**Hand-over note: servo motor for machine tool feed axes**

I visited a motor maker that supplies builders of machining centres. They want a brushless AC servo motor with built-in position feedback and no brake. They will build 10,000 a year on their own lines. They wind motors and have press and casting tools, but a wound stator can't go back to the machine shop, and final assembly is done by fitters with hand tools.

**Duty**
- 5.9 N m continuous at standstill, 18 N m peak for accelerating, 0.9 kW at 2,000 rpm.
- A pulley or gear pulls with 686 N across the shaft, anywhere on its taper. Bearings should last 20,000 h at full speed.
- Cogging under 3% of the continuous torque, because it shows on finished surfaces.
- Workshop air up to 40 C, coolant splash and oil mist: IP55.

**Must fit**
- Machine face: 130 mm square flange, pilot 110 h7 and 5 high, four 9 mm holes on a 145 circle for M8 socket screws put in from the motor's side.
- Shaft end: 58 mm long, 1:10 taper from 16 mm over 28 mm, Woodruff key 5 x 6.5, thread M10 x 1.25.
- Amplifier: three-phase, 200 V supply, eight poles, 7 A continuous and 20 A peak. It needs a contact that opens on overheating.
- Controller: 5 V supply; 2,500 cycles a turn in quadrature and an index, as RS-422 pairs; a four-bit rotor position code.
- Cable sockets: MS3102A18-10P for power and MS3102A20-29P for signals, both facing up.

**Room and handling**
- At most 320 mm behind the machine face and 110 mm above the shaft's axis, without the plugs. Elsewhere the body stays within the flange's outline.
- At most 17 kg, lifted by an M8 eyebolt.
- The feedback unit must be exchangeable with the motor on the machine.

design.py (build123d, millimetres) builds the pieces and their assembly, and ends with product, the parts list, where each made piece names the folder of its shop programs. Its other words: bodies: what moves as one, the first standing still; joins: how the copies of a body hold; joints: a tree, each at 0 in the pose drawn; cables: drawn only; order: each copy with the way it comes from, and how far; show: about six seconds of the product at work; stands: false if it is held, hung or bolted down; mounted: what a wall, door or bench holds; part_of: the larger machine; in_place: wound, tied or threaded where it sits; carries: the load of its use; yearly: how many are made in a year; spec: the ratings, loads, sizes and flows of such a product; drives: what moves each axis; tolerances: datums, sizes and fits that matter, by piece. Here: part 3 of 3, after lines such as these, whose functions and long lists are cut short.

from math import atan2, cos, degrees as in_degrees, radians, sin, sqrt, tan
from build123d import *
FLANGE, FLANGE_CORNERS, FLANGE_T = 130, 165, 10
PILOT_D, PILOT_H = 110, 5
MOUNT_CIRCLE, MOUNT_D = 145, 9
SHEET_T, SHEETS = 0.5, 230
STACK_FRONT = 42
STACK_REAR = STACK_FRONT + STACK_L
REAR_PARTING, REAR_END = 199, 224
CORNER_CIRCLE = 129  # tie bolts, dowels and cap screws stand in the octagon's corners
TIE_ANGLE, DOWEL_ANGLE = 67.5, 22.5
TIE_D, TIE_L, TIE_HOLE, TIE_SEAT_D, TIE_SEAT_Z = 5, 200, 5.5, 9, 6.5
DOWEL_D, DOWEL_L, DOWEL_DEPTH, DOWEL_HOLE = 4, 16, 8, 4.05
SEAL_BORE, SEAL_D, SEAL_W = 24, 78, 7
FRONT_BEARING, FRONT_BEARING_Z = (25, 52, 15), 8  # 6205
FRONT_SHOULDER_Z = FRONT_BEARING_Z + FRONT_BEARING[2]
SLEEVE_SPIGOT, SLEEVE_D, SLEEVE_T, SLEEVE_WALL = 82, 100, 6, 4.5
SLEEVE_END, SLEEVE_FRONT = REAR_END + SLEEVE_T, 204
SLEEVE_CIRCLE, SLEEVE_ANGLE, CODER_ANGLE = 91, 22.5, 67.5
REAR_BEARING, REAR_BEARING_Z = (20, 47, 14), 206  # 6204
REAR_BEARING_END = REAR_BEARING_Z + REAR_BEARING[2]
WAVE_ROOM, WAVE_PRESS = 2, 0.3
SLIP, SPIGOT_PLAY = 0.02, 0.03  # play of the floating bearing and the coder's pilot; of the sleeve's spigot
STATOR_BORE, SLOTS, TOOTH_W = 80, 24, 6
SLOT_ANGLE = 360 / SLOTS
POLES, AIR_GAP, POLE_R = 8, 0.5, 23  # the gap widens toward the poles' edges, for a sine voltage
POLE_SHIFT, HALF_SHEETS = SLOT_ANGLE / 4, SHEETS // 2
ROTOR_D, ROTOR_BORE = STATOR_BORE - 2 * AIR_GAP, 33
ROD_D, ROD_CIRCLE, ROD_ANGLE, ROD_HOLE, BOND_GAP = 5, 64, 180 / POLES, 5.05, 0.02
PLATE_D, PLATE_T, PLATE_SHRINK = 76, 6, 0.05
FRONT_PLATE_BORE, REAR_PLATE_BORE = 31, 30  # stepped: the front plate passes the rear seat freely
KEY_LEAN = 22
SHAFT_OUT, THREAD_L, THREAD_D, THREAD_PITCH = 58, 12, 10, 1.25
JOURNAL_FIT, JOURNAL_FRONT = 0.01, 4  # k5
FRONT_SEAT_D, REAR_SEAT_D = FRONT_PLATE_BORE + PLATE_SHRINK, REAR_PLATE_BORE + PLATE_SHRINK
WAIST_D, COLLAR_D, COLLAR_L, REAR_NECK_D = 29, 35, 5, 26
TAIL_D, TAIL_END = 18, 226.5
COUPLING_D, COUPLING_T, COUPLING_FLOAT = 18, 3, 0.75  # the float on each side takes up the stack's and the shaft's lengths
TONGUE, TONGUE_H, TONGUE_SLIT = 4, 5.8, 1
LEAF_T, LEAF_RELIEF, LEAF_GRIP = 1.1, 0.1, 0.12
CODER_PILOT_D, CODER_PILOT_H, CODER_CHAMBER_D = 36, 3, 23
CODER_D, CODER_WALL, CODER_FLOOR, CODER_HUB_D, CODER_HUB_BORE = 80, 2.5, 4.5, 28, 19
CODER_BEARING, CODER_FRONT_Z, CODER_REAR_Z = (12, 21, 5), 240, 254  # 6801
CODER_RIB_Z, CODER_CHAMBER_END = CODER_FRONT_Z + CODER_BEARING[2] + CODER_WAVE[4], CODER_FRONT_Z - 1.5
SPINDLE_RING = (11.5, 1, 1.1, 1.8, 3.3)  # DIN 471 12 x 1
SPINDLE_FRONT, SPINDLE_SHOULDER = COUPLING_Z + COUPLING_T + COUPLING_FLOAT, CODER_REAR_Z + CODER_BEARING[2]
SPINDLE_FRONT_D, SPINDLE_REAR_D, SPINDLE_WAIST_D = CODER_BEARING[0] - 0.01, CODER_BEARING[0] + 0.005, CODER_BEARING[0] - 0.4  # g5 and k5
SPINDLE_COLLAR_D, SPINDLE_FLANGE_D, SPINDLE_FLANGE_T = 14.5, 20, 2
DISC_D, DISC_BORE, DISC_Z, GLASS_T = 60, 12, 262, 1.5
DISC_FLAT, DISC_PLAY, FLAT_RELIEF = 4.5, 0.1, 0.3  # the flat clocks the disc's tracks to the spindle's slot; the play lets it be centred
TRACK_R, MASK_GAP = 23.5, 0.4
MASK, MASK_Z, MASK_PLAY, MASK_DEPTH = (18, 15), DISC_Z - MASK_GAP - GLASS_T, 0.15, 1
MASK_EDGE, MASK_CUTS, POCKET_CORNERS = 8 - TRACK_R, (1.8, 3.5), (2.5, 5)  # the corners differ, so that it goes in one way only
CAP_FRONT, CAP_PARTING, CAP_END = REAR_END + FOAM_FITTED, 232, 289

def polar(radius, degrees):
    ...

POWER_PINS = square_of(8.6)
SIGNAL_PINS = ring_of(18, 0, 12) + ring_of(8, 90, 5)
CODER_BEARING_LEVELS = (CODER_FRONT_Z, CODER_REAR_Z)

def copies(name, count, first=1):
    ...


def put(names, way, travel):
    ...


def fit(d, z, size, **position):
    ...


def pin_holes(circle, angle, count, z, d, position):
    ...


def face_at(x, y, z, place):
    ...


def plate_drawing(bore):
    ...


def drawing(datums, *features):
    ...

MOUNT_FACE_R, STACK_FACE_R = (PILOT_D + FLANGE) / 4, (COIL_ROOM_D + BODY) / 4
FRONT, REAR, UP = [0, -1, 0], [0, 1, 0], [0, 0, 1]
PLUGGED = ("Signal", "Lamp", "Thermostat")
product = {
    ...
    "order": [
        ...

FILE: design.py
        {"group": "rotor", "steps": [
            {"put": ["Shaft-1"]},
            put(["Rotor key-1"], [-cos(radians(KEY_LEAN)), 0, -sin(radians(KEY_LEAN))], 10),
            put(["@rotor core"], REAR, 200),
            # The rotor is spun on its journals and balanced in both plates to grade G2.5, 25 g mm in each; a screw and washer give 50 g mm.
            *[put([f"Balancing {part}-{k}"], way, 10) for k, way in ((1, FRONT), (2, REAR)) for part in ("washer", "screw")],
            put(["Rear bearing inner ring-1", "Rear bearing outer ring-1"], REAR, 25),
        ]},
        {"group": "spindle", "steps": [
            {"put": ["Encoder spindle-1"]},
            put(["Encoder bearing inner ring-2", "Encoder bearing outer ring-2"], FRONT, 30),
        ]},
        {"group": "board", "steps": [
            {"put": ["Encoder board-1"]},
            put([f"{name} socket-1" for name in PLUGGED], REAR, 10),
        ]},
        {"group": "pulse coder", "steps": [
            {"put": ["Encoder base-1"]},
            put(["Lamp-1"], FRONT, 25),
            put(["Lens-1"], REAR, 20),
            put(["Mask-1"], REAR, 10),
            put(["@spindle"], REAR, 40),
            put(["Encoder wave washer-1"], FRONT, 22),
            put(["Encoder bearing inner ring-1", "Encoder bearing outer ring-1"], FRONT, 22),
            put(["Spindle snap ring-1"], FRONT, 15),
            put(["Code disc-1"], REAR, 10),  # pushed to run true within 0.01 under a camera, before its adhesive is cured
            put(["@board"], REAR, 10),  # moved in its holes for the most light on its test pads
            put(copies("Board screw", 4), REAR, 15),
            put(["Lamp plug-1"], REAR, 10),
        ]},
        {"group": "cap", "steps": [
            {"put": ["Cap-1"]},
            put(copies("Insert", 4), UP, 10),
            put(copies("Limiter", 4), FRONT, 10),
            put(["Cap gasket-1"], FRONT, 5),
            put(["Signal gasket-1"], UP, 10),
            put(["Signal receptacle-1", "Signal insulator-1", *copies("Signal contact", len(SIGNAL_PINS))], UP, 20),
            put(copies("Receptacle screw", 4, 5), UP, 35),
        ]},
        {"put": ["Front bracket-1"]},
        put(["Dowel-1", "Dowel-2"], REAR, 15),
        put(["@stator"], REAR, 35),
        put(["@rear end"], REAR, 40),
        put(copies("Tie bolt", 4), FRONT, TIE_L + 15),
        put(["Front bearing inner ring-1", "Front bearing outer ring-1"], FRONT, 35),
        put(["Front bore snap ring-1"], FRONT, 20),
        put(["@rotor"], REAR, 290),
        put(["Front shaft snap ring-1"], FRONT, 70),
        put(["Wave washer-1"], REAR, 15),
        put(["Bearing sleeve-1"], REAR, 30),
        put(copies("Sleeve screw", 4), REAR, 20),
        put(["Oil seal-1"], FRONT, 65),
        put(["Power gasket-1"], UP, 10),
        put(["Power receptacle-1", "Power insulator-1", *copies("Power contact", len(POWER_PINS))], UP, 20),
        put(copies("Receptacle screw", 4), UP, 35),
        put(["Coupling-1"], REAR, 15),
        put(["@pulse coder"], REAR, 15),
        put(copies("Encoder washer", 4), REAR, 45),
        put(copies("Encoder screw", 4), REAR, 55),
        put(["Thermostat plug-1", "Signal plug-1"], REAR, 10),
        put(["@cap"], REAR, 60),
        put(copies("Cap screw", 4), REAR, 75),
        put(["Key-1"], [-sin(radians(KEY_LEAN)), 0, cos(radians(KEY_LEAN))], 10),
        put(["Spring washer-1"], FRONT, 15),
        put(["Shaft nut-1"], FRONT, 12),
        put(["Label-1"], UP, 5),
    ],
    "show": [{"move": {"shaft": 90}, "seconds": 1}, {"move": {"shaft": 810}, "seconds": 2}, {"move": {"shaft": 720}, "seconds": 1}, {"move": {"shaft": 0}, "seconds": 2}],
    # What keeps the rotor and the code disc on the stator's axis. The air gap of 0.5 is off by about 0.07, and by 0.22 at the very worst.
    "tolerances": {
        "Front bracket": drawing([(0, -MOUNT_FACE_R, 0), (PILOT_D / 2, 0, -PILOT_H / 2)], fit(PILOT_D, -PILOT_H / 2, "h7"),
                                 fit(FRONT_BEARING[1], FRONT_SHOULDER_Z - 2, "H7", position=0.02), fit(SEAL_D, 0, "H8"), face_at(0, -STACK_FACE_R, STACK_FRONT, 0.05),
                                 *pin_holes(CORNER_CIRCLE, DOWEL_ANGLE, 2, STACK_FRONT - DOWEL_DEPTH / 2, DOWEL_D, 0.03),
                                 {"at": [*polar(MOUNT_CIRCLE / 2, 45), FLANGE_T / 2], "position": 0.2}),
        "Stator sheet": drawing([(0, STACK_FACE_R, 0), (*polar(STATOR_BORE / 2, SLOT_ANGLE / 2), SHEET_T / 2)], *pin_holes(CORNER_CIRCLE, DOWEL_ANGLE, 4, SHEET_T / 2, DOWEL_HOLE, 0.02)),
        "Rear bracket": drawing([(0, -STACK_FACE_R, STACK_REAR), (SLEEVE_SPIGOT / 2, 0, REAR_END - 2)], fit(SLEEVE_SPIGOT, REAR_END - 2, "H7"),
                                face_at(0, -MOUNT_FACE_R, REAR_END, 0.05), *pin_holes(CORNER_CIRCLE, DOWEL_ANGLE, 2, STACK_REAR + DOWEL_DEPTH / 2, DOWEL_D, 0.03)),
        "Bearing sleeve": drawing([(0, -SLEEVE_CIRCLE / 2, REAR_END), ((SLEEVE_SPIGOT - SPIGOT_PLAY) / 2, 0, REAR_END - 2)], fit(SLEEVE_SPIGOT - SPIGOT_PLAY, REAR_END - 2, "js7"),
                                  fit(REAR_BEARING[1] + SLIP, REAR_BEARING_Z + 2, "H7", position=0.025), fit(CODER_PILOT_D, SLEEVE_END - 2, "H7", position=0.025),
                                  face_at(0, -SLEEVE_CIRCLE / 2, SLEEVE_END, 0.05), face_at(0, REAR_BEARING[1] / 2 - 2, REAR_BEARING_END + WAVE_ROOM, 0.05)),
        "Encoder base": drawing([(0, CODER_PILOT_D / 2 + 5, SLEEVE_END), ((CODER_PILOT_D - SLIP) / 2, 0, SLEEVE_END - 1)], fit(CODER_PILOT_D - SLIP, SLEEVE_END - 1, "h7"),
                                *(fit(CODER_BEARING[1] + BOND_GAP, z + 2, "H7", position=0.02) for z in CODER_BEARING_LEVELS),
                                *(face_at(0, (CODER_BEARING[1] + CODER_HUB_BORE) / 4, z, 0.03) for z in (CODER_RIB_Z, CODER_REAR_Z)),
                                face_at(MASK[0] / 2 - 0.5, -TRACK_R, MASK_Z, 0.03), face_at(0, MASK_EDGE, MASK_Z + MASK_DEPTH / 2, 0.02),
                                *(face_at(x, -TRACK_R, MASK_Z + MASK_DEPTH / 2, place) for x, place in ((MASK[0] / 2, 0.02), (-MASK[0] / 2 - MASK_PLAY, 0.05)))),
        "Encoder spindle": drawing([(0, (SPINDLE_REAR_D + SPINDLE_COLLAR_D) / 4, SPINDLE_SHOULDER), (SPINDLE_REAR_D / 2, 0, CODER_REAR_Z + 2)],
                                   fit(SPINDLE_REAR_D, CODER_REAR_Z + 2, "js5"), fit(SPINDLE_FRONT_D, CODER_FRONT_Z + 2, "js5", position=0.01),
                                   fit(DISC_BORE - DISC_PLAY, DISC_Z + GLASS_T / 2, "h8", position=0.02), face_at(0, 1 - SPINDLE_FLANGE_D / 2, DISC_Z, 0.02),
                                   face_at(0, DISC_FLAT - DISC_PLAY / 2, DISC_Z + GLASS_T / 2, 0.02), face_at(0, -(SPINDLE_RING[0] + SPINDLE_FRONT_D) / 4, CODER_FRONT_Z - SPINDLE_RING[2], 0.05),
                                   *(face_at(0, way * TONGUE / 2, SPINDLE_FRONT + 2, 0.015) for way in (-1, 1))),
        "Coupling": drawing([(COUPLING_D / 3, 0, 0), (-TONGUE / 2, 0, -2), (0, -TONGUE / 2, COUPLING_T + 2)],
                            face_at(TONGUE / 2 + LEAF_GRIP, 0, 0.9 - TONGUE_H, 0.05), face_at(0, TONGUE / 2 + LEAF_GRIP, COUPLING_T + TONGUE_H - 0.9, 0.05)),
        "Shaft": drawing([(0, (FRONT_BEARING[0] + FRONT_SEAT_D) / 4, FRONT_SHOULDER_Z), ((FRONT_BEARING[0] + JOURNAL_FIT) / 2, 0, FRONT_SHOULDER_Z - 2)],
                         fit(FRONT_BEARING[0] + JOURNAL_FIT, FRONT_SHOULDER_Z - 2, "js5"), fit(REAR_BEARING[0] + JOURNAL_FIT, REAR_BEARING_Z + 2, "js5", position=0.02),
                         *(fit(d, z, "js5", position=0.02) for d, z in ((FRONT_SEAT_D, STACK_FRONT - PLATE_T / 2), (REAR_SEAT_D, STACK_REAR + PLATE_T / 2))),
                         face_at(0, (REAR_BEARING[0] + REAR_NECK_D) / 4, REAR_BEARING_Z, 0.1), face_at(TAIL_D / 3, 0, TAIL_END, 0.1),
                         *(face_at(way * TONGUE / 2, TAIL_D / 3, TAIL_END - 2, 0.015) for way in (-1, 1))),
        "Front end plate": plate_drawing(FRONT_PLATE_BORE),
        "Rear end plate": plate_drawing(REAR_PLATE_BORE),
        "Rotor sheet": drawing([(*polar(ROD_CIRCLE / 2 - ROD_HOLE, ROD_ANGLE), 0), (ROTOR_BORE / 2, 0, SHEET_T / 2)],
                               *pin_holes(ROD_CIRCLE, ROD_ANGLE + POLE_SHIFT, POLES, SHEET_T / 2, ROD_HOLE, 0.02)),
        "Rotor rod": drawing([(0, 0, 0), ((ROD_D - BOND_GAP) / 2, 0, PLATE_T)], fit(ROD_D - BOND_GAP, PLATE_T, "h7")),
    },
    "stands": False,
    "mounted": ["Front bracket-1"],
    "part_of": "machine tool feed axis",
    "carries": [{"on": ["Shaft-1"], "newtons": 686}],  # a pulley's or gear's pull across the taper
    "spec": {"grams": 15000, "size": [FLANGE, SHAFT_OUT + CAP_END, None], "rpm": 2000, "ip": 55, "volts": 126, "watts": 900,
             "mates": [["Front bracket-1", f"PCD {MOUNT_CIRCLE}"]],
             "loads": [{"joint": "shaft", "newton_metres": 18}]},
}
